We build arm prostheses and sell them to limb-fitting clinics from our catalogue. We now need our own powered right hand for adults, controlled by muscle signals.

1. Volume is 150 a year. Parts and labour should stay under 4,000 euros a hand.
2. It must pass for a medium adult hand: at most 95 mm across the knuckles, and 185 mm from the forearm's front face to the tip of the middle finger.
3. Mass with wrist and forearm ring: at most 700 g.
4. It must pinch, hold a key, point, make a fist and hook a handle. Open hand to fist: under 1 s.
5. It lifts 0.5 kg in a pinch and 2 kg in a whole-hand grip, up to 500 grips a day.
6. With the power off, two hooked fingers carry a 230 N bag by a thick handle, 38 mm from the knuckles. Any grip must hold when the current stops.
7. The wearer's other hand turns the wrist, and bends it at least 25 degrees each way. Once set, the bend must bear 14 N m. The hand comes off without tools.
8. The wrist uses the usual quick-disconnect size: a 40 mm plug in a 44 mm coupling. What we laminate into the forearm may be 55 mm across.
9. The arm supplies 7.4 V, at most 4 A, and two electrode signals, all through the wrist.
10. A knock on a finger must not ruin its drive. The clinic must put it right with hand tools, without opening the palm. The thumb must give way to the other hand when the power is off.
11. It meets sweat, rain splashes and frost down to -10 °C, but not immersion.
12. We are a small precision machining and assembly shop with two fitters. We can spend at most 2,000 euros on tooling for any one piece.

# The design

**A bag on two fingers, with no current**

The bag sets the strength of this hand, not the motors. Half of 230 N at 38 mm puts 115 x 0.038 = 4.4 N m on each knuckle. The motors need far less. Half a kilogram is 4.9 N, and a straight finger's pad lies 68 mm from its knuckle. The linkage that bends the tip lengthens this lever to about 105 mm, so a straight finger asks 0.51 N m plus its own weight. Bent as in a pinch, it asks about 0.4 N m. A 2 kg grip at a friction of 0.5 needs 19.6 N of squeeze, or 4.9 N a finger, which comes to the same.

One motor pulling all the fingers would be cheapest, but it can't point with one finger while the others stay shut. So each finger gets a motor and the thumb gets two, one to swing it across the palm and one to bend it. To keep the cost down, all six are the same drive, but for the swing's wheel: 900 gear housings and 900 worms a year, instead of small lots of several kinds.

The last gear stage has to hold without current. A stage that can be driven backward, with a brake on the motor, would pass 4.4 / 24 = 0.18 N m into a 10 mm gearhead good for 0.1. A worm stops the load at its own thread. I take module 0.6, one start, 7 mm pitch diameter and 24 teeth, on 11 mm centres. The lead angle is 4.9 degrees, so the thread alone holds if friction stays above about 0.08. That leaves no great margin with grease, and a worm that creeps drops the bag. So a collar on the worm, as wide as its thread, pushes through the shim on a plain bronze washer instead of a ball bearing. The load drives the worm back with an arm of 0.3 mm. Thread and washer brake it with the friction times 3.86 + 3 mm, and so hold from 0.3 / 6.86 = 0.044 up. That must be tested.

The bought gearmotor has a 36:1 planetary head, so the whole ratio is 864:1. At 17,300 rpm the finger turns at 20 rpm, or 120 degrees a second. On a ball bearing it would give 0.1 x 24 x 0.42 = 1 N m at 1 A, and 0.45 N m for lasting work. The thread's friction and slope then act on the motor like an arm of 0.1 x 7.2 / 1 = 0.72 mm. At a friction of 0.1 and a mean radius of 3 mm the washer adds 0.3 mm, which leaves 1 x 0.72 / 1.02 = 0.7 N m at 1 A, and I count on 0.32 N m for lasting work.

The drive reaches 49 mm back from the knuckle. Put in the finger, it would push the middle joint from 41 to about 56 mm out and lead a cable across every knuckle. I lay the four finger drives in the palm instead, fanned out, about 20 mm apart at the knuckles. Each housing is 12.4 mm wide, so the width limit is kept.

**What gives first**

At the wheel's 7.2 mm pitch radius the bag puts 611 N on a tooth. The teeth are short and thick, 1.06 mm high, 1.68 mm at the root and 4.8 mm wide. With the whole load on one tip they see 6 x 611 x 1.06 / (4.8 x 1.68²) = 287 MPa. Phosphor bronze would yield at about 270, so the wheels are drawn aluminium bronze, taken at 400. The worm is hardened, polished 420 steel, chosen for 500 grips a day.

A knock must break something cheap. A slipping clutch for each finger would need some 2,800 N of spring force, scaled from the thumb's. A brass pin joins wheel and finger frame instead, 4.8 mm from the axis. Its two 1.8 mm necks part at 2 x 2.54 x 240 x 0.0048 = 5.9 N m, when the teeth stand at 382 MPa. The order is bag, pin, teeth, with little to spare: the bag already shears the necks at 180 MPa, near where brass begins to yield. In the fist the pin stands clear of the housing and is pushed out sideways, covers on.

**A finger without a motor**

The middle joint follows the knuckle through a crossed four-bar linkage. Two 0.8 mm spring-steel links run from the housing to the tip fork and bend the tip 100 degrees while the knuckle turns 90. A cord would do this too, but would stretch and need setting. The frame is milled 7075 aluminium. The fork is cast in 316 stainless, because its two arms and tapered stem would waste much bar and milling time. All four fingers share frame, sleeve and fork; the little finger gets a shorter rubber tip, bonded straight on the fork's stem.

**The thumb**

The swing drive lies across the palm under the finger motors. Its wheel turns a shaft that carries the thumb through two friction faces, pressed by two disc springs. They slip at 1.25 N m, above the motor's 0.7 N m, so the other hand can push the thumb aside. The bending drive rides inside the thumb, so its cable has to cross both of the thumb's joints. It lies as a clock spring in a drum beside the hinge, and in a loose bow beside the clutch.

Bending asks 4.9 N x 79 mm = 0.39 N m. Swinging is worse: with the thumb straight out, its pad is 105 mm from the swing axis, and 4.9 N asks 0.51 N m. Both are over the lasting 0.32. The motor can reach them briefly and the worm then holds.

**A wrist that stays where it is put**

A friction joint with two faces of 7 mm mean radius would need about 4,000 N of clamping for 14 N m, too much for a hand to set. I use a bought sprung plunger. Its 4 mm pin drops into one of three notches, 30 degrees apart and 11.5 mm from the axis, and takes 14 / 0.0115 = 1,220 N against its rated 5 kN. The notches are in a hardened plate on the neck, since the pin slides over their edges at every change. The neck turns on two 5 mm steel trunnions in a 7075 yoke, which is screwed to the bought quick-disconnect plug. The coupling enters a 48 mm collar from the front, and a ring nut holds it. A screwed flange would have needed more width.

**Covers, cables and boards**

The covers are PA12, printed from powder and painted. An injection tool at, say, 15,000 euros would load one year's hands with 100 euros each for a single cover, and breaks the tooling limit. The palm's skin is 1.6 mm thick, with 0.25 mm of room round what moves. The rubber is nitrile, nearly all of it pressed in small moulds. Milled pockets keep corners of at least 1.6 mm for the cutter.

Six motors at 1 A would overdraw the arm, so all run free together but only three tighten at once. The controller switches a motor off when its encoder has stood still for 0.1 s, and the worm holds the grip. A 4 A fuse guards the board. Each motor has a six-core ribbon with a plug. The wrist lead keeps a spare turn in the neck, so the wrist can bend and the contacts can be plugged on last.

**Putting it together**

Each drive is built alone: bushes, worm, a chosen shim, thrust washer, adapter, motor. Chassis, neck and thumb base are joined, then the palm cover, the thumb, and the four fingers, each held by two screws from the palm's side. The main board, back shell and wrist follow. A finger unscrews through wells in the palm cover, but its motor plug lies under the back shell.

**Check against the brief**

- Cost: not costed; parts and labour must be added up before release. The shared drive, printed covers and common finger pieces serve it.
- Size: met, about 83 mm across the knuckles and 165 mm long.
- Mass: to be tested on the first hand. I estimate 540 to 600 g.
- Grips and speed: the joint ranges allow all five grips; the fingers shut in 90 / 120 = 0.75 s. A thumb that folded over them afterwards, from wide open, would add 100 / 120 = 0.83 s, and that fist would miss the 1 s. So the controller starts the thumb 0.1 s after the fingers: 0.1 + 0.83 = 0.93 s. Whether it clears them has to be tried, and the fist timed: the motors' run-up isn't in the sum, so the 1 s isn't shown. If it fails, the open thumb must rest less wide.
- Pinch: met by the sums at a friction of 0.1 in the drive and 0.5 at the pads, as long as the worm holds. A straight finger and the thumb's swing each ask 0.51 N m, and the finger's own weight about 0.01 more, against 0.7 at 1 A. Under lasting current the pinch would miss, since even bent fingers ask 0.4 against 0.32. So the controller cuts the current once any grip is tight, and lets the worm hold.
- Whole-hand 2 kg: met at the assumed friction, with the current cut in the same way.
- 500 grips a day: wear to be tested, and the bending of the thumb's lead. The wheels' wrapped flanks must be proved with marking blue.
- Bag: missed for one that swings or hangs unevenly. The pins part at only 1.3 times the bag, so it can fall. Necks and teeth must be made stronger together. The most that one finger can get has to be worked out, and from it the necks, the teeth, the frame's 0.85 mm cheeks beside the wheel and the two M2 foot screws, which hold each housing on a lever of 4.3 mm. A still bag, evenly shared, parts neither teeth nor pin by the sums, but brings the necks close to yielding. A ball thrust bearing of this size would carry 611 of its 640 N, with hardly any room for an uneven share; the plain washer sees 611 / 37 = 17 MPa. The printed sleeve's nose, with the whole moment on a straight finger, is to be tested.
- Holding without current: to be tested with the grease. The plain washer lowers the friction needed from 0.08 to 0.044. It also keeps the fingers shut under the full bag: to open them the motor would need 611 N x (1.02 - 0.6) mm = 0.26 N m and has 0.1, so the bag must be set down first.
- Wrist: 30 degrees each way, met; it turns in the bought unit's ratchet. Whether one hand can pull the plunger and bend the wrist has to be tried. 14 N m holds at the lock pin and its plate (6 x 1,220 x 1.2 / (4 x 1.85²) = 642 MPa between notches, fine for hardened 420), but the bought coupling must be tested at that load. The ball lock lets the hand come off without tools, met. The lead's way through the neck is tight and needs a bending test.
- Interfaces: 40 mm plug, 44 mm coupling and 48 mm collar, met. The collar's bores and grooves have 0.2 mm chamfers, as fingers reach in.
- Supply: about 3 A with three motors tightening, met. Six that start together could draw 6 A, so the controller must keep their sum under 4 A, and the fist be timed that way. The wrist's four contacts carry plus, minus and both signals.
- Knock: not shown yet, even where it turns the knuckle. The pin parts with the teeth at 382 of 400 MPa, and both strengths scatter more than that, so the new teeth need a wider lead over the pin. 5.9 N m puts 814 N on the worm's thrust face. That might mark a ball bearing good for 640 N. The plain washer won't dent: 814 N on the 37 mm² under the shim is 22 MPa, which leaves room for stronger pins. A sideways knock, or one that forces a straight finger back against its stop, bypasses the pin and is to be tested.
- Thumb giving way: met in the swing at 1.25 N m; its bending stays locked. Whether that is enough must be asked of the buyer.
- Splash and frost: to be tested. The boards are varnished and the seam has lips, but the finger joints are open at the sides. The beeper has no hole of its own and may be faint. Against sweat, the housings, frames, chassis, thumb carrier, yoke and collar, still bare aluminium beside bronze and steel, must be anodised.
- Tooling: not costed; there are no injection tools. Rubber moulds and the fork's casting tool must be priced against 2,000 euros each.

**Open points**

The model that follows doesn't have these changes yet.

- Release waits for the stronger pin and wheel, and for the anodising.

design.py (build123d, millimetres) builds the pieces and their assembly, and ends with product, the parts list, where each made piece names the folder of its shop programs. Part 1 of 3:

FILE: design.py
"""Myoelectric prosthetic hand, right, with six worm drives, a flexion wrist and a quick-disconnect collar."""
import functools
import math
from bisect import bisect

from build123d import *


# Skeleton. The hand's frame has its origin on the wrist's flexion axis: x to the knuckles, y to the thumb's side, z out of the back.
HAND = Pos(0, 0, 43.6) * Rot(0, -15, 0) * Rot(50, 0, 0)
KNUCKLES = {"index": (74, 33.3, -6, 8), "middle": (80, 12, -6, -1), "ring": (72.5, -8.3, -7.5, -7), "little": (67, -27.5, -9, -16)}  # x, y, z, fan
FINGERS = list(KNUCKLES)
FLEXED = {"index": 0, "middle": 13, "ring": 18, "little": 23}
FINGER_RANGE = 90
MIDDLE_JOINT = (41, 7)  # ahead of and above the knuckle's axis
TIP_BEND = 32  # of the straight finger
LINK_ROOT, LINK_END = (3.8, 4), (5, -1)  # the links' pins in the gear housing and in the tip fork
SWING_AXIS = (26, -19.5)  # y, z
SWING_DRIVE_X, THUMB_X, THUMB_REACH = 41, 23.5, 26
THUMB_SWUNG, THUMB_OPENED = 30, 78  # outward from straight under the palm, and away from the palm
SWING_RANGE, THUMB_RANGE = (-20, 60), (-5, 98)
WRIST_FLEXED = 30  # and as far the other way

# Skin of the palm. Rows: x, y0, y1, z0, z1, fullness (2 is an ellipse), height of the widest line.
PALM = [(12, -21.5, 26.5, -15, 19.5, 3.1, 2), (20, -25.5, 30, -16.5, 21, 2.9, 2), (32, -29.5, 32.5, -18.3, 21.5, 2.8, 1), (44, -31.5, 33, -18.3, 21.1, 2.7, 0), (54, -32.5, 33, -17.8, 19.2, 2.5, -1),
        (62, -31, 33, -16.8, 15, 2.5, -2), (70, -28, 33, -14.5, 9, 2.6, -3), (78, -27, 33, -10, 2, 2.6, -3), (92, -30, 34, -5.5, -0.5, 2.6, -3)]
# A ridge runs to each knuckle. Rows, from the knuckle's axis: x, half width, z0, z1, height of the widest line.
RIDGE = [(-70, 2, 7, 13, 10), (-52, 6.9, 0, 18.1, 11), (-34, 7.2, -1, 18.2, 11), (-23, 7.8, -6, 18.7, 10.5), (-14, 8.6, -7.6, 19.3, 9), (-5, 9.1, -7, 19, 7.2), (2, 9.3, -5.5, 18, 6.2), (9, 9.1, -3.8, 15.6, 5.8),
         (14, 8.8, -3.6, 14.6, 5.8), (28, 8.8, -3.6, 14.6, 5.8)]
RIDGE_RISE = {"index": 0, "middle": 5.5, "ring": 5, "little": 3.5}  # of the knuckle's crown, over the rows
CROWN = [(-50, 0), (-28, 0.8), (-11, 1), (-1, 0.55), (9, 0), (28, 0)]  # share of that rise
# Rows of the ball of the thumb and of the digits: x, half width, z0, z1, fullness above, fullness below, middle in y.
BALL = [(12, 14, -27.2, -2, 2.4, 3, 18.5), (22, 16, -28.4, 6.5, 2.3, 3.4, 19.8), (33, 19.2, -29.6, 8, 2.1, 3.2, 22.2), (42, 20.2, -30, 6.5, 2.1, 3, 22.8), (48, 19.2, -28.6, 5, 2.2, 2.7, 22.8),
        (55, 17.6, -22.6, 3.5, 2.2, 2.5, 23.1), (70, 16.2, -17, 1, 2.2, 2.4, 24)]
SLEEVE = [(9, 8.7, -3.5, 15.2, 2.3, 2.2, 0), (13, 8.5, -3.3, 15, 2.3, 2.2, 0), (20, 7.8, -2.4, 14.6, 2.3, 2.2, 0), (30, 7.1, -0.4, 14.1, 2.5, 2.4, 0), (37, 6.7, 0.5, 13.7, 2.7, 2.7, 0), (42, 6.3, 0.5, 13.5, 2.9, 3, 0),
          (49, 6, 0.5, 13.5, 3, 3, 0)]
TIP = [(11.8, 7.1, -6.3, 6.7, 3, 3, 0), (16, 6.3, -5.9, 5.9, 2.7, 2.6, 0), (24, 6, -6, 5.4, 2.6, 2.4, 0), (30, 5.6, -4.6, 4.8, 2.7, 2.3, 0), (36.5, 4.8, -1.9, 3.9, 2.8, 2.4, 0)]
SHORT_TIP = [TIP[0], (15.5, 6.3, -5.7, 5.9, 2.7, 2.6, 0), (19, 5.9, -5, 5.2, 2.6, 2.4, 0), (25, 4.9, -2.6, 4, 2.8, 2.4, 0)]
THUMB_BODY = [(3, 8.4, -4.2, 18.5, 2.7, 4.5, 0), (14, 8.4, -4.2, 19.1, 2.7, 4.5, 0), (27, 8.2, -4.2, 18.8, 2.6, 3.4, 0), (35, 8, -3, 18.7, 2.55, 3, 0)]
THUMB_TIP = [THUMB_BODY[-1], (45, 7.7, -0.6, 18.6, 2.5, 2.6, 0), (56, 7.4, 0.2, 18.6, 2.4, 2.5, 0), (67, 7.5, 0.6, 18, 2.4, 2.4, 0), (74, 7.2, 2.6, 17, 2.3, 2.5, 0), (82, 5.8, 6.8, 15.4, 2.2, 2.4, 0)]
GAP = 0.25  # round what moves in a printed piece

# Back shell, oval panel and palm cover
SHELL_WALL, SHELL_REAR, SHELL_SEAM, BLEND = 1.6, PALM[0][0], -6.5, 4
REAR_FACE = SHELL_REAR + SHELL_WALL  # inside the end wall
SLEEVE_REAR, SLEEVE_RIM, MOUTH_RIM = SLEEVE[0][0], 0.5, 0.8  # the rims that face each other at a knuckle are rounded, and so are the clefts' edges
ROOM_FRONT = -8.4  # from each knuckle's axis
LANES = {"index": (-11.3, 25), "middle": (-11, 11), "ring": (-10.4, 10.6), "little": (-25, 10.4)}  # each finger's share of the palm's width
CLEFT_ROOT, CLEFT_HALF = 7, 9  # from the axis of the shorter neighbour, and from each finger's middle
PANEL_Y, PANEL_ROOT, PANEL_WIDEST, PANEL_END, PANEL_EDGE = 0.5, 14.5, (37, 19.5), 58, 0.6
PANEL_FLOOR, PANEL_LEDGE, PANEL_RIM = 16.4, 1.1, 2.5
SHELL_SCREWS = [(60.5, 2.8, "ring"), (56.4, -14.7, "little")]  # x, y, the finger whose seat it shares
COVER_SCREWS = [(25.5, -7.5), (25.5, 15)]
BOSS_D = 5
PALM_PAD, PAD_FLOOR = [(30, -13, 4), (54, -13.5, 5), (57, 0.5, 4), (30, 0.5, 4)], -16.4
THUMB_SLOT, APRON_END = (THUMB_X - 4.8, THUMB_X + 6.8), -17  # the slot runs up to the seam, and an apron of the back shell shuts it down to that level
SEAM_LIP = (15, 53, 1.3, 1.8)  # behind the seam on each side: from x, to x, thick, high

# Worm drive, the same for all six axes: origin on the wheel's axis, motor toward -x
MODULE, TEETH, SHIFT, WORM_D, PRESSURE, BACKLASH = 0.6, 24, 0.5, 7, 25, 0.025  # shift and pressure angle thicken the wheel's teeth at the root
ADDENDUM, TIP_ROOM, THICKER = 0.8 * MODULE, 0.1, 0.3  # stub teeth; the hard worm's thread gives so much of its thickness to the bronze teeth
LEAD, CENTRES = math.pi * MODULE, (MODULE * TEETH + WORM_D) / 2 + SHIFT * MODULE
HELIX = math.degrees(math.atan(MODULE / WORM_D))
WHEEL_WIDE, WHEEL_TIP, WHEEL_ROOM, WHEEL_BEVEL = 4.8, 8.1, 8.7, (1.1, 0.7)  # bevel: down from the tips, in from the faces
THROAT_R, WORM_CREST = WORM_D / 2 - ADDENDUM, WORM_D / 2 + ADDENDUM
WORM_ROOT, WHEEL_ROOT = THROAT_R - TIP_ROOM, CENTRES - WORM_CREST - TIP_ROOM
SECTOR, SECTOR_HUB, SECTOR_CORNER = (69, 201), (1.7, 5), 1.1  # a digit's wheel has teeth only where the worm runs; its smooth hub faces the palm: off centre, radius
# Two necks of half-hard brass part at 5.9 N m, which is 55 to 75 N on one fingertip, and free the digit before the wheel's teeth yield; a 230 N bag on two hooked fingers asks 4.4 N m of each.
# In the fist the pin stands clear of the housing's cheeks, and is pushed out sideways from the palm's side.
SHEAR_AT, SHEAR_D, SHEAR_LONG, SHEAR_NECK, SHEAR_LEAD_IN = 4.8, 2.5, 6.6, (1.8, 0.4), 0.15
SHEAR_SPAN = WHEEL_WIDE - 0.1  # between the necks' middles
SHAFT_D, PIN_D, PLAY, SLIP, PRESS = 3, 2, 0.03, 0.02, 0.02
SET_SCREW_FLAT = SHAFT_D / 2 + 3  # on the wheel's hub, level with the set screw's end
WORM_FROM, WORM_TO, WORM_NECK, WORM_SHOULDER, WORM_REAR = -4.3, 2.4, 5.2, 5, -11.7
THRUST_WASHER, THRUST_AT, WORM_COLLAR = (4, 9, 1.5), -8.3, 1.1  # plain bronze, whose friction helps the worm to hold: bore, outside, thick; its front face; thickness of the worm's collar before it
NOSE_BUSH_AT, NOSE_FLANGE = 2.7, (6, 0.6)  # the flange takes the thrust of opening into the floor of the worm's room: across, thick
SHIM, END_PLAY = (4, 8, 0.5), 0.04  # DIN 988: each worm gets the rings, 0.25 to 0.75 in steps of 0.05, that leave it 0.02 to 0.07 of end play
HOUSING_HALF, HOUSING_R, HOUSING_EDGE, HOUSING_LEAN = 6.2, 16.4, 6, 4
HOUSING_REAR, HOUSING_FOOT, CHEEK_R, SLOT_HALF = -14, -0.5, 3.5, 4.4
HEEL_END, HEEL_TOP = (-16.5, 1.2), 4  # the foot runs on under the motor adapter, as a lever for its screws
WORM_BORE, LIP, CEILING = 8.5, 6.8, 8
FOOT_SCREWS, FOOT_THREAD = [(-12.2, -3), (-12.2, 3)], 5.1
BUSH_D, BUSH_LONG, BUSH_LEAD_IN, BUSH_PRESS = 4.5, 2.8, 0.3, 0.03
LINK_HEAD = (2.5, 1.1)  # of the links' pins, pressed home in a counterbore: across, long
ADAPTER_THREAD, MOTOR_THREAD, FINE_PITCH = 10, 7, 0.5
ADAPTER_BORE, ADAPTER_PILOT, ADAPTER_RELIEF, ADAPTER_FLANGE = ADAPTER_THREAD - FINE_PITCH, 1.1, (9.3, 1), (11, 1.4, 10)  # flange: across, thick, over the flats
MOTOR_D, GEARHEAD_LONG, MOTOR_LONG, ENCODER_LONG, MOTOR_NOSE, MOTOR_REGISTER = 10, 13, 18, 2.8, 2.2, (7.2, 0.6)
MOTOR_SHAFT, MOTOR_FLAT, SOCKET_PLAY, SOCKET_DEEP, SOCKET_PILOT, SOCKET_MOUTH = 2, 0.6, 0.06, 3, (1.6, -0.2), 2.7
MOTOR_FACE = HOUSING_REAR - ADAPTER_FLANGE[1]
MOTOR_END = MOTOR_FACE - GEARHEAD_LONG - MOTOR_LONG - ENCODER_LONG
CUTTER_R = 1.6  # inside corners of the milled pieces
THRUST_REAR, WORM_FLOOR = THRUST_AT - THRUST_WASHER[2], NOSE_BUSH_AT + NOSE_FLANGE[1]
NOSE_FRONT = WORM_FLOOR + BUSH_LONG
GUARD_BAND, GUARD_HALF, GUARD_END, GUARD_HEAD = (WHEEL_ROOM, WHEEL_ROOM + 2), 1.9, -24, (10.5, WHEEL_WIDE / 2 + 0.5, 1)  # band: radii; it ends at that angle; head: to x, half width, thick
ADAPTER_LONG, HOUSING_THREAD = THRUST_REAR - MOTOR_FACE, 3.9
HOUSING_POCKETS = [(-WHEEL_ROOM, 22, SLOT_HALF, 5.2), (-7, 22, SLOT_HALF, LIP), (-5.7, *GUARD_HEAD[:2], CEILING)]  # for frame, links, wheel and guard: x0, x1, half width, top
HOUSING_BORES = [(ADAPTER_THREAD, HOUSING_REAR + HOUSING_THREAD), (ADAPTER_BORE, THRUST_AT + 0.3), (WORM_BORE, WORM_FLOOR), (BUSH_D, NOSE_FRONT + 0.1), (BUSH_D - 0.2, NOSE_FRONT + 0.6)]  # diameter, end
THREAD_DEEP = 4.2  # of the blind M2 holes

# Finger
FRAME_HALF, FRAME_HUB, FRAME_EYE, FRAME_FLOOR, SLEEVE_SCREW = 3.3, 4.2, 3.3, -0.3, 18.5
LINK_THICK, LINK_WIDE, LINK_EYE, LINK_Y = 0.8, 2.2, 1.9, 3.85
NOSE_R, NOSE_HALF, CHANNEL_HALF = 6.6, 5.35, 4.45
NOSE_SEAM = (40, 0.5, 0.3)  # across the sleeve's back, where the round nose begins: x, wide, deep
NOSE_LANDS = (34, 7.4, 0.2)  # in the sleeve beside the frame's eye: from x, from z, play
FINGER_PAD = (14.5, 22.7, 7.6, -1.9)  # from, to, width, level of its land
FORK_HALF, FORK_GAP, FORK_LOW, FORK_HIGH, FORK_EDGE = 7.2, 5.65, -6.4, 6.8, 4.2
FORK_LONG, CROTCH, CROTCH_R, EAR_R = TIP[0][0], 7.4, 2, 3
STEM = [(FORK_LONG, 6, 4.6), (21.5, 4.6, 3)]  # x, wide, high
TIP_CORE = [(FORK_LONG, 9, 7.8), (32, 6.4, 3.4)]
PIN_HEAD_D, PIN_HEAD_HIGH, PIN_DIMPLE, PIN_THREAD = 4, 0.7, 0.8, 3.8

# Chassis and boards
CHASSIS_REAR, CHASSIS_UNDER, CHASSIS_FLOOR, SEAT_THICK, SEAT_FRONT, SEAT_REAR = 17, -5.5, -3.2, 3.5, -8.8, -18.3
RIB_REAR, RIB_TOP, RIB_STEP, RIB_LOW, LANE_HALF, SEAT_CORNER, NOTCH_CORNER = 25, 8, 53.6, 3, 5.4, 2.1, 2.6
CHASSIS_SCREWS = [(21, -3), (30, -3), (21, 15), (30, 15)]
BOARD_Z, BOARD_THICK, POST_D, POST_THREAD = 11, 1, 4.2, 4.8
BOARD = [(21, -16.3, 1), (27.4, -16.3), (27.4, -19.9, 1), (36.6, -19.9, 1), (36.6, -16.3), (RIB_STEP, -16.3, 2), (RIB_STEP, 23.3, 2), (48.2, 23.3, 1), (48.2, 19.5), (27.5, 19.5), (27.5, 21.6, 1), (21, 21.6, 1)]
BOARD_SCREWS = [(30.2, 4.9), (50.8, -13.5), (50.9, 20.6)]
INLET = (22.7, 7.6)  # where the wrist lead is soldered in
SOCKETS = {"index": (32.8, 19.5, 90), "middle": (21, 16.5, 180), "ring": (21, -1.3, 180), "little": (21, -11.2, 180), "swing": (41, -16.3, -90),
           "thumb": (42.9, 19.5, 90), "switch": (RIB_STEP, 8.9, 0)}  # x and y of the mouth, and the way it faces
LEAD_Z = 13.4  # level of the sockets' mouths
LEAD_THICK, WRIST_LEAD_THICK = 0.6, 1.2  # ETFE ribbons: two cores of 30 AWG and four of 32 to a motor, 2.7 wide, and four of 22 AWG to the wrist
SWITCH_AT, SWITCH_THICK, SWITCH_HIGH, SWITCH_LEAD = (37, PANEL_Y), 0.8, 2.1, 4.5
SWITCH_BOARD, SWITCH_SCREWS = (-15.5, 6.5, -11.2, 9.9), [(3, -8.7), (-10.7, 7.4)]  # from the switch; the screws' bosses hang over bare places of the main board

# Wrist
NECK_R, NECK_HALF, NECK_WINDOW = 9.5, 13, 10
SHELF_END, SHELF_HALF, EAR_SCREW, EAR_TOP, GROMMET_THICK, GROMMET_SQUEEZE = 34.4, 19, (16.2, -1.6), 1.2, 3, 0.1
CARRIER_Y, CARRIER_FOOT, CARRIER_LUG, CARRIER_THREADS = 9.5, SEAT_THICK, 4, (6.5, 4.5)
YOKE_THICK, YOKE_R, YOKE_D, YOKE_BASE, YOKE_SIDE = 2.5, 4.5, 39.4, 3.5, 0.15
YOKE_SPIGOT, YOKE_BORE, LINER_BORE = 2, 10, 8.4  # the spigot centres the yoke in the plug's bore; the neck ring lines the lead's way
TRUNNION_D, TRUNNION_DEEP, TRUNNION_LONG = 5, 4, 6.8  # let into the neck, so that the screws only keep them in
LOCK_R, LOCK_ANGLE, LOCK_PIN, LOCK_PLAY, LOCK_TRAVEL = 11.5, 70, 4, 0.1, 4  # turned from the arm toward the palm; 14 N m puts 1220 N on the pin
LOCK_THREAD, LOCK_PITCH, LOCK_BOSS, LOCK_BOSS_R, LOCK_BODY = 8, 1, 7, 6, 5
PLATE_THICK, PLATE_RIM, PLATE_END, PLATE_DOWELS = TRUNNION_DEEP, 12.7, 11.4, [(8, -6), (-2, 6)]  # the hardened plate that takes the lock's pin
STOP_AT, STOP_LONG, TRACK_WIDE, TRACK_DEEP = 7.5, 6, SHAFT_D + 0.2, 3.7
COLLAR_FACE, COLLAR_D, COLLAR_LONG, COLLAR_BAND, COLLAR_EDGE = -13, 48, 32, 5, 0.2  # edge: chamfer of its bores and grooves
RING_D, RING_HIGH, HOOD_R, HOOD_WRAP = 33, 3.6, 13, 70  # the hood wipes the neck so far round to each side; the window in the neck comes to 62 degrees
PLUG_D, PLUG_LONG, COUPLING_D, CONTACT_D = 40, 18, 44, 12  # quick-disconnect wrist standard: plug 40 in a coupling of 44
CONTACT_PRESS = 0.08  # the contacts' plastic bodies stay tight in their steel seats in frost
PLUG_FACE, COLLAR_BORE, COLLAR_THROAT = COLLAR_FACE - YOKE_BASE, COUPLING_D + 0.06, 41
COUPLING_FRONT, COUPLING_REAR = PLUG_FACE + 1, PLUG_FACE - PLUG_LONG - 3
NUT_THREAD, NUT_PITCH, NUT_BORE, NUT_SLOT = 45, 0.75, 41.4, (2, 0.8)  # the ring nut that holds the coupling
TIE_GROOVES = [(-24, 2, 0.5), (-32, 2, 0.5), (-40, 2.5, 1.4)]  # for the forearm's laminate: from, wide, deep
PLUG_WEB, PLUG_SCREWS = 5, [(x, y) for x in (-8.5, 8.5) for y in (-8.5, 8.5)]

# Thumb clutch
HUB_R, HUB_HALF, EYE_R, CLUTCH_SHAFT, CLUTCH_D, CLUTCH_FLAT = 6.6, 4.2, 4, 5, 10, 2.05  # the hub is a drum that fills the palm's slot
STOP_R, STOP_ARM = 2, 3.5  # the hub's two lobes, which meet the carrier's wall at the ends of the swing
LIP_ANGLE = math.degrees(math.asin(LIP / HOUSING_R))
THUMB_HINGE = (HOUSING_R * math.cos(math.radians(THUMB_RANGE[1] - LIP_ANGLE)) - HUB_HALF, -THUMB_REACH)  # so that the gear housing's lip meets the bracket's back when the thumb is wide open
LEAD_GROOVE = (3.2, 1.2)  # wide, deep
# The thumb's lead runs down the bracket in a cover, and lies as a clock spring in a drum beside the hinge.
DRUM_R, DRUM_Y, LID_WALL, LID_TOP, LID_BRIDGE = 6.4, (THUMB_BODY[0][1] + GAP, 13), 0.9, -7.7, -10.6
LID_SCREW, LID_LEG, LID_BACK, LID_WELL = (1.2, -11.6), 1.4, 6.4, 4.3  # the bridge is solid so far behind the lead, since handles press on it
SWING_NECK, SWING_SQUARE, SWING_MOUTH, SWING_HUB = 4, 3.2, 4.7, (6.4, 0.9)  # the wheel's seat, its lead-in, and its hub: across, long
RELIEF = (2.7, 0.8)  # where the grinding wheel runs out: across, long
FRICTION_THICK, WASHER_THICK, NUT_HIGH = 0.5, 1, 2.5
SPRINGS, SPRING_THICK, SPRING_HIGH = 2, 0.5, 0.58  # nested, 0.75 high when free: 600 N on two faces slips at 1.25 N m

PITCH = {1.6: 0.35, 2: 0.4, 2.5: 0.45, 3: 0.5}
CLEAR = {2: 2.4, 2.5: 2.9, 3: 3.1}
SINK_D = 4.5  # for ISO 10642 M2
UP = (Align.CENTER, Align.CENTER, Align.MIN)
DOWN = (Align.CENTER, Align.CENTER, Align.MAX)


# ---------------------------------------------------------------- sketches and lofts


def outline(plane, points):
    """A polygon on the plane. A third number rounds that corner."""
    face = Face(Wire.make_polygon([p[:2] for p in points]))
    for p in points:
        if len(p) > 2:
            face = face.fillet_2d(p[2], [min(face.vertices(), key=lambda v: math.dist((v.X, v.Y), p[:2]))])
    return plane * (face if face.normal_at().Z > 0 else -face)


def oblong(plane, u0, u1, v0, v1, r=0):
    return outline(plane, [(u, v, r) if r else (u, v) for u, v in ((u0, v0), (u1, v0), (u1, v1), (u0, v1))])


def half_section(points):
    """The section (radius, z) of a round piece."""
    return outline(Plane.XZ, points)


def polar(r, angle, centre=(0, 0)):
    return centre[0] + r * math.cos(math.radians(angle)), centre[1] + r * math.sin(math.radians(angle))


def tangent(point, r, side, centre=(0, 0)):
    """Where a line from the point touches the circle, on its left (1) or right (-1) as seen from the centre."""
    dx, dy = point[0] - centre[0], point[1] - centre[1]
    return polar(r, math.degrees(math.atan2(dy, dx) + side * math.acos(r / math.hypot(dx, dy))), centre)


def flatted(plane, d, flat):
    """A circle with a flat on its +u side."""
    v = math.sqrt(d * d / 4 - flat * flat)
    return plane * Face(Wire([Edge.make_three_point_arc((flat, v), (-d / 2, 0), (flat, -v)), Edge.make_line((flat, -v), (flat, v))]))


def eased(rows, x):
    """The row at x, on curves that pass through the given rows and never overshoot them."""
    k = min(max(bisect([r[0] for r in rows], x) - 1, 0), len(rows) - 2)
    rate = lambda i: [(v - u) / (rows[i + 1][0] - rows[i][0]) for u, v in zip(rows[i], rows[i + 1])]
    slope = lambda i: [2 * p * q / (p + q) if p * q > 0 else 0 for p, q in zip(rate(max(i - 1, 0)), rate(min(i, len(rows) - 2)))]
    h = rows[k + 1][0] - rows[k][0]
    t = min(max((x - rows[k][0]) / h, 0), 1)
    return [(1 + 2 * t) * (1 - t) ** 2 * a + t * (1 - t) ** 2 * h * p + t * t * (3 - 2 * t) * b + t * t * (t - 1) * h * q for a, b, p, q in zip(rows[k], rows[k + 1], slope(k), slope(k + 1))][1:]


def closed_curve(points):
    return Wire([Edge.make_spline([Vector(p) for p in points], periodic=True, parameters=list(range(len(points) + 1)))])


def limb(rows, wall=0.0, dome=0.0, start=None, end=None, tip=0.2, seam=-90):
    """A smooth solid along x through the rows, or the room inside its wall. dome rounds the far end over that length, down to the share tip."""
    x0, x1 = rows[0][0] if start is None else start, rows[-1][0] - dome if end is None else end
    count = max(round((x1 - x0) / 2.5), 3)
    stations = [(x0 + (x1 - x0) * k / count, 1) for k in range(count + 1)]
    if dome:
        stations += [(x1 + (dome - wall) * math.sin(math.radians(a)), tip + (1 - tip) * math.cos(math.radians(a))) for a in (25, 45, 62, 76, 86)]
    sections = []
    for x, share in stations:
        half, z0, z1, above, below, y = eased(rows, x)
        points = []
        for k in range(24):
            c, s = polar(1, seam + 15 * k)
            n = above if s > 0 else below
            r = share * (abs(c) ** n + abs(s) ** n) ** (-1 / n)
            points.append((x, y + (half - wall) * r * c, (z0 + z1) / 2 + ((z1 - z0) / 2 - wall) * r * s))
        sections.append(closed_curve(points))
    return Solid.make_loft(sections)


def peg(rows, more=0.0):
    """A tapered peg along x with round edges: rows of x, wide, high."""
    return Solid.make_loft([oblong(Plane.YZ.offset(x), -w / 2 - more, w / 2 + more, -h / 2 - more, h / 2 + more, h / 3 + more).outer_wire() for x, w, h in rows], ruled=True)


def outside(y, z, y0, y1, z0, z1, n, mid):
    """How far a point lies outside one rounded lobe of the palm's section."""
    a, b = (y1 - y0) / 2, z1 - mid if z > mid else mid - z0
    u, v = abs(y - (y0 + y1) / 2) / a + 1e-9, abs(z - mid) / b + 1e-9
    r = (u ** n + v ** n) ** (1 / n)
    return (r - 1) / math.hypot((u / r) ** (n - 1) / a, (v / r) ** (n - 1) / b)


def palm_section(x, wall):
    """The palm and its four ridges, blended into one outline."""
    palm, ridges, lines = eased(PALM, x), [], []
    for finger, (kx, ky, kz, fan) in KNUCKLES.items():
        half, z0, z1, mid = eased(RIDGE, x - kx)
        y, rise = ky + (x - kx) * math.tan(math.radians(fan)), RIDGE_RISE[finger] * eased(CROWN, x - kx)[0]
        ridges.append((y - half - rise / 5, y + half + rise / 5, kz + z0, kz + z1 + rise, kz + mid))
        lines.append(y * eased([(12, 0.65), (66, 1), (92, 1)], x)[0])
    blend = eased([(12, 1), (40, 2), (56, BLEND), (66, BLEND), (80, 1.5), (92, 1.5)], x)[0]

    def height(y, z):
        d = outside(y, z, *palm[:4], palm[4] + (0.3 if z < palm[5] else 0), palm[5])  # flatter on the palm's side
        for *box, mid in ridges:
            e = outside(y, z, *box, 2.15 if z > mid else 2.8, mid)
            d = min(d, e) - max(blend - abs(d - e), 0) ** 2 / (4 * blend)
        return d + wall

    def skin(y, angle):
        inner, outer = 0, 45
        for _ in range(18):
            r = (inner + outer) / 2
            inner, outer = (r, outer) if height(*polar(r, angle, (y, -3))) < 0 else (inner, r)
        return x, *polar(r, angle, (y, -3))

    back = [a + (b - a) * k / 7 for a, b in zip(lines, lines[1:]) for k in range(7)]
    front = [a + (b - a) * k / 5 for a, b in zip(lines[::-1], lines[-2::-1]) for k in range(5)]
    turns = (0, 17, 33, 50, 67, 84, 101, 117, 132, 145, 157, 169)
    return closed_curve([skin(lines[0], a - 90) for a in turns] + [skin(y, 90) for y in back] + [skin(lines[-1], 270 - a) for a in (180, *turns[:0:-1])] + [skin(y, -90) for y in front])


@functools.cache
def palm_skin(wall=0.0, start=SHELL_REAR, end=PALM[-1][0]):
    count = round((end - start) / 4)
    return Solid.make_loft([palm_section(start + (end - start) * k / count, wall) for k in range(count + 1)])


def tapped(at, d, deep):
    """A blind tapped hole into -z of the location."""
    core, drilled = (d - PITCH[d]) / 2, deep + 2 * PITCH[d]
    return at * Solid.revolve(half_section([(0, 0), (d / 2, 0), (d / 2, -deep), (core, -deep), (core, -drilled), (0, -drilled - core * math.tan(math.radians(20)))]), 360, Axis.Z)


def sunk(at, deep):
    """A countersunk hole for M2 into -z of the location."""
    r = CLEAR[2] / 2
    return at * Solid.revolve(half_section([(0, 0), (SINK_D / 2, 0), (r, r - SINK_D / 2), (r, -deep), (0, -deep)]), 360, Axis.Z)


FLIP, ALONG_X, ALONG_Y = Rot(180, 0, 0), Rot(0, 90, 0), Rot(-90, 0, 0)  # where a piece's z points


# ---------------------------------------------------------------- linkage and frames


def turned(point, angle):
    """A point of a side view (x, z), turned toward the palm."""
    c, s = polar(1, angle)
    return point[0] * c + point[1] * s, point[1] * c - point[0] * s


def link_end(bend):
    return tuple(a + b for a, b in zip(MIDDLE_JOINT, turned(LINK_END, bend)))


LINK_LONG = math.dist(LINK_ROOT, link_end(TIP_BEND))


def tip_bend(flexed):
    """The middle joint's angle that the crossed four-bar gives at a knuckle angle: 1.1 degrees a degree."""
    root, crank = turned(LINK_ROOT, -flexed), math.hypot(*LINK_END)
    span = math.dist(root, MIDDLE_JOINT)
    way = math.atan2(root[1] - MIDDLE_JOINT[1], root[0] - MIDDLE_JOINT[0]) + math.acos((span ** 2 + crank ** 2 - LINK_LONG ** 2) / (2 * span * crank))
    return math.degrees(math.atan2(LINK_END[1], LINK_END[0]) - way) % 360


def at_side(point, y=0):
    return Pos(point[0], y, point[1])


def knuckle(finger):
    x, y, z, fan = KNUCKLES[finger]
    return Pos(x, y, z) * Rot(0, 0, fan)


def beside(finger, x, y):
    """A point of the plan, given in a finger's frame."""
    return tuple((knuckle(finger) * Pos(x, y, 0)).position)[:2]


def near(finger):
    return HAND * knuckle(finger) * Rot(0, FLEXED[finger], 0)


def far(finger):
    return near(finger) * at_side(MIDDLE_JOINT) * Rot(0, tip_bend(FLEXED[finger]), 0)


def link_place(finger, side):
    x, z = turned(link_end(tip_bend(FLEXED[finger])), FLEXED[finger])
    return HAND * knuckle(finger) * at_side(LINK_ROOT, side * LINK_Y - LINK_THICK / 2) * Rot(0, math.degrees(math.atan2(LINK_ROOT[1] - z, x - LINK_ROOT[0])), 0) * ALONG_Y


def seat_under(finger):
    return KNUCKLES[finger][2] + HOUSING_FOOT - SEAT_THICK


WRIST = HAND * Rot(0, 90 - WRIST_FLEXED, 0)
SWING = HAND * Pos(0, *SWING_AXIS)
BRACKET = SWING * Pos(THUMB_X, 0, 0) * Rot(THUMB_SWUNG, 0, 0)
THUMB_DRIVE = BRACKET * at_side(THUMB_HINGE) * Rot(0, 180 + THUMB_OPENED, 0)
THUMB = THUMB_DRIVE * Rot(0, 0, 180)
DRIVES = {**{f: (HAND * knuckle(f), FLEXED[f]) for f in KNUCKLES}, "swing": (SWING * Pos(SWING_DRIVE_X, 0, 0) * Rot(0, 0, 90), 0), "thumb": (THUMB_DRIVE, 90 - THUMB_OPENED)}  # housing, wheel's angle


def on_worm(drive, x=0):
    return DRIVES[drive][0] * Pos(x, 0, CENTRES) * ALONG_X


def worm_place(drive, x=0):
    return on_worm(drive, x) * Rot(0, 0, -TEETH * (DRIVES[drive][1] + 90) % 360)


def wheel_place(drive):
    return DRIVES[drive][0] * Rot(0, DRIVES[drive][1], 0) * Rot(90, 0, 0)


# ---------------------------------------------------------------- worm drive


def round_nose(r, half, edge, back, lean=HOUSING_LEAN):
    """The knuckle's shape: an arc about the wheel's axis that runs on to the rear, with round edges."""
    crown = polar(r, 90 - lean)
    with BuildPart() as nose:
        with BuildSketch(Plane.XZ):
            with BuildLine():
                RadiusArc((r, 0), crown, -r)
                Polyline(crown, (back, crown[1] + (crown[0] - back) * math.tan(math.radians(lean))), (back, -r), (r, -r), (r, 0))
            make_face()
        extrude(amount=half, both=True)
        fillet([e for e in nose.edges() if abs(e.center().Y) > half / 2 and e.center().X > back + 1 and e.center().Z > 1 - r], edge)
    return nose.part


def make_gear_housing():
    lip = (math.sqrt(HOUSING_R ** 2 - LIP ** 2), LIP)
    chin, toe = tangent(lip, CHEEK_R, -1), (SEAT_FRONT + 0.2, HOUSING_FOOT)
    belly = tangent(toe, CHEEK_R, 1)
    beyond = tuple(2 * a - b for a, b in zip(lip, chin))
    with BuildPart() as housing:
        add(round_nose(HOUSING_R, HOUSING_HALF, HOUSING_EDGE, HOUSING_REAR))
        extrude(outline(Plane.XZ, [(HEEL_END[0], HOUSING_FOOT), HEEL_END, (HOUSING_REAR, HEEL_TOP, 3.1), (HOUSING_REAR, LIP), (0, LIP), (0, HOUSING_FOOT)]), HOUSING_HALF, both=True)
        with BuildSketch(Plane.XZ):  # foot and cheeks
            with BuildLine():
                RadiusArc(belly, chin, -CHEEK_R)
                Polyline(chin, beyond, (beyond[0], -20), (-20, -20), (-20, HOUSING_FOOT), toe, belly)
            make_face()
        extrude(amount=10, both=True, mode=Mode.SUBTRACT)
        for x0, x1, half, top in HOUSING_POCKETS:
            extrude(oblong(Plane.XY.offset(top), x0, x1, -half, half, CUTTER_R), -20, mode=Mode.SUBTRACT)
        starts = [HOUSING_REAR, *(x for _, x in HOUSING_BORES)]
        bore = [(0, HOUSING_REAR), *(p for (d, x), x0 in zip(HOUSING_BORES, starts) for p in ((d / 2, x0), (d / 2, x))), (0, starts[-1])]
        revolve(Pos(0, 0, CENTRES) * ALONG_X * half_section(bore), Axis((0, 0, CENTRES), (1, 0, 0)), mode=Mode.SUBTRACT)
        with Locations(ALONG_Y):
            Hole(BUSH_D / 2)
        with Locations([at_side(LINK_ROOT, side * HOUSING_HALF) * Rot(-90 * side, 0, 0) for side in (-1, 1)]):
            CounterBoreHole((PIN_D + SLIP) / 2, LINK_HEAD[0] / 2, LINK_HEAD[1], HOUSING_HALF)
        add([tapped(Pos(x, y, HOUSING_FOOT) * FLIP, 2, FOOT_THREAD) for x, y in FOOT_SCREWS], mode=Mode.SUBTRACT)
    return housing.part


def worm_profile():
    """The rear journal runs in the motor adapter, the front one in a bush."""
    big, small, crest, shoulder, front = THRUST_WASHER[0] / 2, SHAFT_D / 2, WORM_CREST, NOSE_BUSH_AT - END_PLAY, NOSE_FRONT - 0.1
    face = THRUST_AT + SHIM[2]
    return [(big - 0.3, WORM_REAR), (big, WORM_REAR + 0.3), (big, face), (crest, face), (crest, face + WORM_COLLAR), (WORM_NECK / 2, face + WORM_COLLAR), (WORM_NECK / 2, WORM_FROM), (crest, WORM_FROM), (crest, WORM_TO),
            (WORM_SHOULDER / 2, WORM_TO), (WORM_SHOULDER / 2, shoulder), (small, shoulder), (small, front - 0.3), (small - 0.3, front)]


def groove_half(r):
    return (LEAD / 2 + THICKER + BACKLASH) / 2 + (r - WORM_D / 2) * math.tan(math.radians(PRESSURE))


def make_worm():
    profile, root, over = worm_profile(), WORM_ROOT, WORM_CREST + TIP_ROOM
    rear = profile[0][1]
    groove = Solid.sweep(half_section([(root, -groove_half(root)), (over, -groove_half(over)), (over, groove_half(over)), (root, groove_half(root))]), Wire([Edge.make_helix(LEAD, LEAD, WORM_D / 2)]), is_frenet=True)
    with BuildPart() as worm:
        revolve(Rot(0, 0, 40) * half_section([(0, rear), *profile, (0, profile[-1][1])]), Axis.Z)
        for turn in range(-3, 2):
            add(Pos(0, 0, turn * LEAD) * groove, mode=Mode.SUBTRACT)
        extrude(flatted(Plane.XY.offset(rear), MOTOR_SHAFT + SOCKET_PLAY, MOTOR_FLAT + SOCKET_PLAY / 2), SOCKET_DEEP, dir=(0, 0, 1), mode=Mode.SUBTRACT)  # takes the gearhead's shaft
        with Locations((0, 0, rear)):
            Cone(SOCKET_MOUTH / 2, 0, SOCKET_MOUTH / 2, align=UP, mode=Mode.SUBTRACT)
        with Locations((SOCKET_PILOT[1], 0, rear)):
            Cylinder(SOCKET_PILOT[0] / 2, SOCKET_DEEP + 1, align=UP, mode=Mode.SUBTRACT)  # room for the broach's chips
    return worm.part


def wheel_flank(level, x, side):
    """Radius and angle of the point that the worm's flank rolls into the wheel, at a level across its width and from x off its axis."""
    pitch = MODULE * TEETH / 2
    flank = lambda x: LEAD * math.atan2(level, CENTRES - x) / (2 * math.pi) + side * (LEAD / 2 + BACKLASH - groove_half(math.hypot(level, CENTRES - x)))
    aside = (pitch - x) * 0.002 / (flank(x + 0.001) - flank(x - 0.001))
    return math.hypot(x, aside), math.degrees(math.atan2(aside, x) - (aside - flank(x)) / pitch)


def tooth_gap(level):
    """Its flanks wrap the worm, so that the two touch along a line; its floor runs straight across."""
    crest, top = CENTRES - math.sqrt(WORM_CREST ** 2 - level ** 2), WHEEL_TIP
    left, right = ([polar(*wheel_flank(level, x, side)) for x in (crest, (crest + top) / 2, top)] for side in (-1, 1))
    middle = sum(wheel_flank(level, crest, side)[1] for side in (-1, 1)) / 2
    half = math.degrees((LEAD / 2 + BACKLASH - groove_half(WORM_CREST + TIP_ROOM)) / WHEEL_ROOT)  # of the hob's tip
    floor = [polar(WHEEL_ROOT, middle + side * half) for side in (1, -1)]
    return Pos(0, 0, level) * Wire([Edge.make_three_point_arc(*left), Edge.make_line(left[2], right[2]), Edge.make_three_point_arc(*right[::-1]), *Wire.make_polygon([right[0], *floor, left[0]], close=False).edges()])


def wheel_rim():
    """From the front face over the tips."""
    (down, inward), half = WHEEL_BEVEL, WHEEL_WIDE / 2
    return [(WHEEL_TIP - down, half), (WHEEL_TIP, half - inward), (WHEEL_TIP, inward - half), (WHEEL_TIP - down, -half)]


@functools.cache
def wheel_teeth():
    gap = Solid.make_loft([tooth_gap(k * (WHEEL_WIDE / 4 + 0.01)) for k in range(-2, 3)])
    with BuildPart(mode=Mode.PRIVATE) as teeth:
        revolve(half_section([(0, WHEEL_WIDE / 2), *wheel_rim(), (0, -WHEEL_WIDE / 2)]), Axis.Z)
        Torus(CENTRES, THROAT_R, mode=Mode.SUBTRACT)
        with PolarLocations(0, TEETH, 180 / TEETH):
            add(gap, mode=Mode.SUBTRACT)
    return teeth.part


def wheel_sector():
    off, r = SECTOR_HUB
    with BuildSketch(mode=Mode.PRIVATE) as sector:
        add(outline(Plane.XY, [(0, 0), *(polar(2 * WHEEL_TIP, a) for a in (SECTOR[0], sum(SECTOR) / 2, SECTOR[1]))]))
        with Locations((off, 0)):
            Circle(r)
        fillet([v for v in sector.vertices() if abs(v.Y) > 1 and math.hypot(v.X, v.Y) < WHEEL_TIP], SECTOR_CORNER)
        add(oblong(Plane.XY, -r, r, -WHEEL_TIP, -SET_SCREW_FLAT), mode=Mode.SUBTRACT)
    return sector.sketch.face()


def make_worm_wheel():
    with BuildPart() as wheel:
        add(wheel_teeth())
        extrude(wheel_sector(), WHEEL_WIDE, both=True, mode=Mode.INTERSECT)
        Hole((SHAFT_D + SLIP) / 2)
        with Locations((SHEAR_AT, 0)):
            Hole((SHEAR_D + SLIP) / 2)
        with Locations(ALONG_Y):
            Cylinder(1, WHEEL_TIP, align=DOWN, mode=Mode.SUBTRACT)  # M2 for the set screw on the knuckle shaft
    return wheel.part


def make_shear_pin():
    """Slides through the wheel, and is a light press in the cheeks beside it."""
    across, wide = SHEAR_NECK
    with BuildPart() as pin:
        Cylinder(SHEAR_D / 2, SHEAR_LONG)
        chamfer(pin.edges().filter_by(GeomType.CIRCLE).sort_by(Axis.Z)[-1], SHEAR_LEAD_IN)
        for side in (-1, 1):  # a neck at each face of the wheel
            revolve(oblong(Plane.XZ, across / 2, SHEAR_D, (side * SHEAR_SPAN - wide) / 2, (side * SHEAR_SPAN + wide) / 2), Axis.Z, mode=Mode.SUBTRACT)
    return pin.part


def make_swing_wheel():
    """Its hub bears on the front bush and so locates the swing shaft."""
    across, long = SWING_HUB
    with BuildPart() as wheel:
        add(wheel_teeth())
        Cylinder(across / 2, WHEEL_WIDE / 2 + long, align=UP)
        Box(SWING_SQUARE + PLAY, SWING_SQUARE + PLAY, 2 * WHEEL_WIDE, mode=Mode.SUBTRACT)
        with Locations((0, 0, -WHEEL_WIDE / 2)):
            Cone(SWING_MOUTH / 2, 0, SWING_MOUTH / 2, align=UP, mode=Mode.SUBTRACT)
    return wheel.part


def make_bush():
    with BuildPart() as bush:
        Cylinder((BUSH_D + BUSH_PRESS) / 2, BUSH_LONG, align=UP)
        chamfer(bush.edges().filter_by(GeomType.CIRCLE).sort_by(Axis.Z)[-1], BUSH_LEAD_IN)
        Hole((SHAFT_D + PLAY) / 2)
    return bush.part


def nose_bush_profile():
    """From the lead-in to the thrust face."""
    (flange, thick), r = NOSE_FLANGE, (BUSH_D + BUSH_PRESS) / 2
    return [(r - BUSH_LEAD_IN, thick + BUSH_LONG), (r, thick + BUSH_LONG - BUSH_LEAD_IN), (r, thick), (flange / 2, thick), (flange / 2, 0)]


def make_nose_bush():
    profile = nose_bush_profile()
    with BuildPart() as bush:
        revolve(half_section([(0, profile[0][1]), *profile, (0, 0)]), Axis.Z)
        Hole((SHAFT_D + PLAY) / 2)
    return bush.part

def make_wheel_guard():
    """Hangs in the slot of the frame, and shrouds the teeth that a bending digit turns out of the housing."""
    (inner, outer), (end, half, thick), fit = GUARD_BAND, GUARD_HEAD, 0.05
    with BuildPart() as guard:
        with Locations(ALONG_Y):
            Cylinder(outer, 2 * GUARD_HALF)
        extrude(outline(Plane.XZ, [(0, 0), polar(2 * outer, GUARD_END), (2 * outer, CEILING), (CEILING / 2, CEILING)]), GUARD_HALF, both=True, mode=Mode.INTERSECT)
        extrude(oblong(Plane.XY.offset(CEILING), CEILING / 2, end - fit, fit - half, half - fit, CUTTER_R), -thick)
        with Locations(ALONG_Y):
            Hole(inner)
        extrude(oblong(Plane.XZ, 0, CEILING / 2 + 1, 0, CEILING), half, both=True, mode=Mode.SUBTRACT)
    return guard.part


def adapter_profile():
    """Outside, from the flange on. The pilot centres it in the gear housing."""
    (flange, thick, _), (relief, wide), r, pilot = ADAPTER_FLANGE, ADAPTER_RELIEF, ADAPTER_THREAD / 2, (ADAPTER_BORE - SLIP) / 2
    return [(flange / 2, 0), (flange / 2, thick), (relief / 2, thick), (relief / 2, thick + wide), (r, thick + wide), (r, ADAPTER_LONG - ADAPTER_PILOT - 0.25), (pilot, ADAPTER_LONG - ADAPTER_PILOT),
            (pilot, ADAPTER_LONG - 0.3), (pilot - 0.3, ADAPTER_LONG)]


ADAPTER_BORES = [(MOTOR_REGISTER[0] + SLIP, MOTOR_REGISTER[1] + 0.1), (MOTOR_THREAD, MOTOR_NOSE + 1.5 * FINE_PITCH), (MOTOR_THREAD - FINE_PITCH, MOTOR_NOSE + 3 * FINE_PITCH), (THRUST_WASHER[0] + PLAY, ADAPTER_LONG)]  # diameter, end


def make_motor_adapter():
    """Backs the thrust washer. The gearhead's register and the worm's journal are bored in one chucking, so that the two shafts are in line."""
    flange, thick, flats = ADAPTER_FLANGE
    starts = [0, *(z for _, z in ADAPTER_BORES)]
    bore = [p for (d, z), z0 in zip(ADAPTER_BORES, starts) for p in ((d / 2, z0), (d / 2, z))]
    with BuildPart() as adapter:
        revolve(half_section([*adapter_profile(), *bore[::-1]]), Axis.Z)
        with PolarLocations(flats / 2, 2):
            Box(2, flange, thick, align=(Align.MIN, Align.CENTER, Align.MIN), mode=Mode.SUBTRACT)
    return adapter.part


def make_gearmotor():
    with BuildPart() as motor:
        Cylinder(MOTOR_THREAD / 2, MOTOR_NOSE, align=UP)
        Cylinder(MOTOR_REGISTER[0] / 2, MOTOR_REGISTER[1], align=UP)
        Cylinder(MOTOR_D / 2, GEARHEAD_LONG, align=DOWN)
        Cylinder(MOTOR_D / 2 - 0.1, GEARHEAD_LONG + MOTOR_LONG, align=DOWN)
        with Locations((0, 0, -GEARHEAD_LONG - MOTOR_LONG)):
            Cylinder(MOTOR_D / 2, ENCODER_LONG, align=DOWN)
        Cylinder((MOTOR_SHAFT + PLAY) / 2, 2 * MOTOR_NOSE, mode=Mode.SUBTRACT)
    return motor.part


def make_gearmotor_shaft():
    with BuildPart() as shaft:
        Cylinder(MOTOR_SHAFT / 2, 2 * MOTOR_NOSE)
        extrude(flatted(Plane.XY, MOTOR_SHAFT, MOTOR_FLAT), WORM_REAR - MOTOR_FACE + SOCKET_DEEP - 0.2, dir=(0, 0, 1))
    return shaft.part


def make_shim():
    bore, outer, thick = SHIM
    with BuildPart() as shim:
        revolve(oblong(Plane.XZ, bore / 2 + PLAY, outer / 2, 0, thick), Axis.Z)
    return shim.part


def make_thrust_washer():
    bore, outer, thick = THRUST_WASHER
    with BuildPart() as washer:
        revolve(oblong(Plane.XZ, bore / 2 + PLAY, outer / 2, 0, thick), Axis.Z)
    return washer.part


# ---------------------------------------------------------------- finger


def wheel_slot():
    """For the wheel and its guard."""
    long = GUARD_BAND[1] + 1.1
    return oblong(Plane.XY, -long, long, -WHEEL_WIDE / 2 - 0.05, WHEEL_WIDE / 2 + 0.05, CUTTER_R)


def make_finger_frame():
    stop, roof = LIP, MIDDLE_JOINT[1] + FRAME_EYE  # the straight finger meets the gear housing's lip
    with BuildPart() as frame:
        with BuildSketch(Plane.XZ) as side:
            with BuildLine():
                upper, lower, throat = tangent((8, stop), FRAME_HUB, 1), tangent((12, FRAME_FLOOR), FRAME_HUB, -1), polar(FRAME_EYE, 250, MIDDLE_JOINT)
                ThreePointArc(upper, (-FRAME_HUB, 0), lower)
                Polyline(lower, (12, FRAME_FLOOR), (23, FRAME_FLOOR), (28.5, 4.2), (36.8, 5.9), throat)
                ThreePointArc(throat, polar(FRAME_EYE, 0, MIDDLE_JOINT), (MIDDLE_JOINT[0], roof))
                Polyline((MIDDLE_JOINT[0], roof), (25, roof), (15.8, stop), (8, stop), upper)
            make_face()
            fillet([v for v in side.vertices() if 14 < v.X < 38], 2.2)
        extrude(amount=FRAME_HALF, both=True)
        extrude(wheel_slot(), 12, both=True, mode=Mode.SUBTRACT)
        with Locations(ALONG_Y):
            Hole((SHAFT_D + SLIP) / 2)
        with Locations(Pos(SHEAR_AT, 0, 0) * ALONG_Y):
            Hole((SHEAR_D - PRESS) / 2)
        with Locations(at_side(MIDDLE_JOINT) * ALONG_Y):
            Hole((SHAFT_D + PLAY) / 2)
        add(tapped(Pos(SLEEVE_SCREW, 0, FRAME_FLOOR) * FLIP, 2, THREAD_DEEP), mode=Mode.SUBTRACT)
    return frame.part


def make_link():
    with BuildPart() as link:
        with BuildSketch() as flat:
            Rectangle(LINK_LONG, LINK_WIDE, align=(Align.MIN, Align.CENTER))
            with Locations((0, 0), (LINK_LONG, 0)):
                Circle(LINK_EYE)
            fillet([v for v in flat.vertices() if abs(abs(v.Y) - LINK_WIDE / 2) < 0.01], 2)
        extrude(amount=LINK_THICK)
        with Locations((0, 0), (LINK_LONG, 0)):
            Hole((PIN_D + PLAY) / 2)
    return link.part


def make_sleeve():
    jx, jz = MIDDLE_JOINT
    pad_from, pad_to, pad_wide, land = FINGER_PAD
    with BuildPart() as ahead:  # all that lies ahead of the round nose
        with Locations((jx, 0, jz)):
            Box(20, 20, 20, align=(Align.MIN, Align.CENTER, Align.CENTER))
        with BuildPart(mode=Mode.SUBTRACT) as nose:
            with Locations(at_side(MIDDLE_JOINT) * ALONG_Y):
                Cylinder(NOSE_R, 2 * NOSE_HALF + 0.6)
            fillet(nose.edges().filter_by(GeomType.CIRCLE), 2.2)
    at, wide, deep = NOSE_SEAM
    with BuildPart() as seam:
        with Locations((at, 0, jz + 3)):
            Box(wide, 20, 10, align=UP)
        add(limb(SLEEVE, deep, start=at - 3, end=at + 3), mode=Mode.SUBTRACT)
    with BuildPart() as sleeve:
        add(limb(SLEEVE))
        fillet(sleeve.faces().sort_by(Axis.X)[0].edges(), SLEEVE_RIM)
        add(seam.part, mode=Mode.SUBTRACT)
        add(ahead.part, mode=Mode.SUBTRACT)
        add(limb(SLEEVE, 1.1, start=SLEEVE_REAR - 1, end=21), mode=Mode.SUBTRACT)
        extrude(oblong(Plane.XY.offset(land), pad_from - 0.4, pad_to + 0.6, -pad_wide / 2 - 0.2, pad_wide / 2 + 0.2, 1.5), 2)  # floor under the frame
        extrude(oblong(Plane.XY.offset(land), pad_from - 0.1, jx, -6, 6), -3, mode=Mode.SUBTRACT)
        channel = [(SLEEVE_REAR + 3, FRAME_FLOOR), (24.3, FRAME_FLOOR), (21, -4), (jx + 9, -4), polar(9, -16, MIDDLE_JOINT), polar(4.2, -16, MIDDLE_JOINT), (jx + 3.8, jz + 3.7, 3), (SLEEVE_REAR + 3, jz + 3.7)]
        extrude(outline(Plane.XZ, channel), CHANNEL_HALF, both=True, mode=Mode.SUBTRACT)
        x, z, play = NOSE_LANDS
        for side in (-1, 1):  # they carry a side load from the fork into the frame
            extrude(oblong(Plane.XZ.offset(side * (FRAME_HALF + play)), x, jx + 1.5, z, jz + 3.9), side * (CHANNEL_HALF + 0.2 - FRAME_HALF - play))
        sweep_room = [(21, -4), (27.6, 3.6), (31.2, 5.6), (jx - 4.6, 5.6), (jx - 2.9, jz - 1.9), (jx - 1.5, jz - 3.2), (jx + 1.5, jz - 3.2), polar(3.6, -25, MIDDLE_JOINT), polar(9, -25, MIDDLE_JOINT), (jx + 9, -4)]
        extrude(outline(Plane.XZ, sweep_room), 10, both=True, mode=Mode.SUBTRACT)  # for the fork and its link pin
        for side in (-1, 1):
            plane = Plane.XZ.offset(side * NOSE_HALF)
            extrude(outline(plane, [(21.5, -3), (27.3, 3.9), (38.6, 10.3, 4), (44, 15), (52, 15), (52, -3)]), side * 4, mode=Mode.SUBTRACT)  # for the fork's arms
        with Locations(ALONG_Y):
            Cylinder(GUARD_BAND[1] + GAP, 2 * (GUARD_HALF + GAP), mode=Mode.SUBTRACT)
        with Locations(at_side(MIDDLE_JOINT) * ALONG_Y):
            Hole(SHAFT_D / 2 + 0.15)
        add(sunk(Pos(SLEEVE_SCREW, 0, land) * FLIP, 3), mode=Mode.SUBTRACT)
    return sleeve.part


def make_finger_pad():
    x0, x1, wide, _ = FINGER_PAD
    with BuildPart() as pad:
        extrude(oblong(Plane.XY, x0, x1, -wide / 2, wide / 2, 1.4), 1.7)
        fillet(pad.edges().group_by(Axis.Z)[-1], 0.9)
        with Locations((x0 / 2 + x1 / 2, 0, 1.7)), GridLocations(2.8, 0, 2, 1):
            Cylinder(0.5, 2 * wide, rotation=(90, 0, 0), mode=Mode.SUBTRACT)
    return pad.part


def fork_casting():
    with BuildPart() as fork:
        with BuildSketch(Plane.XZ) as side:
            with BuildLine():
                belly, back = tangent((FORK_LONG - 1, FORK_LOW - 0.1), EAR_R, -1), (0, EAR_R)
                ThreePointArc(back, (-EAR_R, 0), belly)
                Polyline(belly, (FORK_LONG - 1, FORK_LOW - 0.1), (FORK_LONG, FORK_LOW - 0.1), (FORK_LONG, FORK_HIGH + 0.1), (CROTCH + 0.3, FORK_HIGH - 0.5), (4, EAR_R), back)
            make_face()
            fillet([v for v in side.vertices() if 3 < v.X < 9 and v.Y > 0], 3)
        extrude(amount=FORK_HALF + 1, both=True)
        extrude(oblong(Plane.YZ, -FORK_HALF, FORK_HALF, FORK_LOW, FORK_HIGH, FORK_EDGE), 20, both=True, mode=Mode.INTERSECT)
        extrude(oblong(Plane.XY, -10, CROTCH, -FORK_GAP, FORK_GAP, CROTCH_R), 10, both=True, mode=Mode.SUBTRACT)
        extrude(outline(Plane.XZ, [(CROTCH - 1, 0), (FORK_LONG, -6.7), (FORK_LONG, -7.1), (CROTCH - 1, -7.1)]), FORK_GAP - 1.05, both=True, mode=Mode.SUBTRACT)  # the links pass here in the fist
        add(peg(STEM))
    return fork.part


def make_tip_fork():
    casting = fork_casting()
    with BuildPart() as fork:
        add(casting)
        with Locations(ALONG_Y):
            Hole((SHAFT_D + PLAY) / 2)
        with Locations(at_side(LINK_END, FORK_HALF) * ALONG_Y):
            CounterBoreHole((PIN_D + SLIP) / 2, LINK_HEAD[0] / 2, LINK_HEAD[1], 3 * FORK_HALF)
    return fork.part


ROOT_PIN_LONG, END_PIN_LONG = HOUSING_HALF - FRAME_HALF - 0.1, 2 * FORK_HALF - 0.1
ROOT_PIN_NOSE, END_PIN_NOSE = 0.15, 0.5  # the long pin's nose finds the links' eyes


def link_pin_profile(long, nose):
    """From the nose to the head's face."""
    r, head, shoulder = PIN_D / 2, (LINK_HEAD[0] + PRESS) / 2, -LINK_HEAD[1]
    return [(r - nose, -long), (r, nose - long), (r, shoulder), (head - 0.1, shoulder), (head, shoulder + 0.1), (head, 0)]


def make_link_pin(long, nose):
    with BuildPart() as pin:
        revolve(half_section([(0, -long), *link_pin_profile(long, nose), (0, 0)]), Axis.Z)
    return pin.part


def make_pivot_pin():
    with BuildPart() as pin:
        Cylinder(PIN_HEAD_D / 2, PIN_HEAD_HIGH, align=UP)
        Cylinder(SHAFT_D / 2, 2 * FORK_HALF, align=DOWN)
        chamfer([pin.edges().filter_by(GeomType.CIRCLE).sort_by(Axis.Z)[k] for k in (0, -1)], 0.2)
        add(tapped(Pos(0, 0, -2 * FORK_HALF) * FLIP, 1.6, PIN_THREAD), mode=Mode.SUBTRACT)
        with Locations((0, 0, PIN_HEAD_HIGH)):
            Cone(0, PIN_DIMPLE, PIN_DIMPLE / math.sqrt(3), align=DOWN, mode=Mode.SUBTRACT)
    return pin.part


def make_tip_core():
    with BuildPart() as core:
        add(peg(TIP_CORE))
        add(peg(STEM, 0.08), mode=Mode.SUBTRACT)
    return core.part


def fingertip_skin(rows):
    end = rows[-1][0]
    nail = FORK_LONG + 0.45 * (end - FORK_LONG)
    top = eased(rows, nail)[2]
    slope = math.degrees(math.atan2(top - rows[-1][3] + 0.3, end - nail))
    with BuildPart() as skin:
        add(limb(rows, dome=3.6))
        extrude(oblong(Plane(Pos(nail, 0, top - 0.55) * Rot(0, slope, 0)), 0, 30, -4.8, 4.8, 3.8), 3, mode=Mode.SUBTRACT)  # the nail
    return skin.part


def make_fingertip(rows=TIP, inside=TIP_CORE):
    skin = fingertip_skin(rows)
    with BuildPart() as tip:
        add(skin)
        add(peg(inside), mode=Mode.SUBTRACT)
    return tip.part


def make_little_fingertip():
    return make_fingertip(SHORT_TIP, STEM)


# ---------------------------------------------------------------- thumb


CARRIER_STEP = SWING_DRIVE_X - HOUSING_HALF  # the swing drive lies against it, which lines its bush up with the lug's


def make_thumb_carrier():
    y, z = SWING_AXIS
    seat, wall = z + HOUSING_FOOT, SHELF_HALF
    under, rear, front, toe = seat - CARRIER_FOOT, CHASSIS_REAR - BUSH_LONG, SWING_DRIVE_X + HOUSING_HALF, y + SEAT_FRONT
    with BuildPart() as carrier:
        plan = [(rear, CARRIER_Y), (front, CARRIER_Y), (front, toe), (CARRIER_STEP - 2, toe, CUTTER_R), (CARRIER_STEP - 2, wall), (CHASSIS_REAR, wall, CUTTER_R), (CHASSIS_REAR, y + CARRIER_LUG), (rear, y + CARRIER_LUG)]
        extrude(outline(Plane.XY.offset(under), plan), -NECK_R - under, dir=(0, 0, 1))
        extrude(oblong(Plane.XY.offset(seat), CARRIER_STEP, front, CARRIER_Y, wall), -NECK_R - seat, mode=Mode.SUBTRACT)
        with BuildSketch(Plane.YZ):  # the lug of the rear pivot
            with BuildLine():
                top = tangent((wall + 2, -NECK_R), CARRIER_LUG, -1, SWING_AXIS)
                RadiusArc((y, under), top, -CARRIER_LUG)
                Polyline(top, (wall + 2, -NECK_R), (wall + 2, 0), (40, 0), (40, -30), (y, -30), (y, under))
            make_face()
        extrude(amount=SHELF_END, mode=Mode.SUBTRACT)
        with Locations(Pos(0, y, z) * ALONG_X):
            Hole(BUSH_D / 2, 40)
        add([tapped(Pos(*p, -NECK_R), 2.5, CARRIER_THREADS[0]) for p in CHASSIS_SCREWS[2:]], mode=Mode.SUBTRACT)
        add(tapped(Pos(*COVER_SCREWS[1], under) * FLIP, 2, CARRIER_THREADS[1]), mode=Mode.SUBTRACT)
        add([sunk(Pos(SWING_DRIVE_X + b, y + a, under) * FLIP, CARRIER_FOOT) for a, b in FOOT_SCREWS], mode=Mode.SUBTRACT)
    return carrier.part


CLUTCH_REAR = THUMB_X - HUB_HALF - FRICTION_THICK
WASHER_AT = THUMB_X + HUB_HALF + FRICTION_THICK
NUT_AT = WASHER_AT + WASHER_THICK + (SPRINGS - 1) * SPRING_THICK + SPRING_HIGH
CLUTCH_FLAT_FROM, THREAD_END = WASHER_AT - 0.5, NUT_AT + NUT_HIGH + 0.6
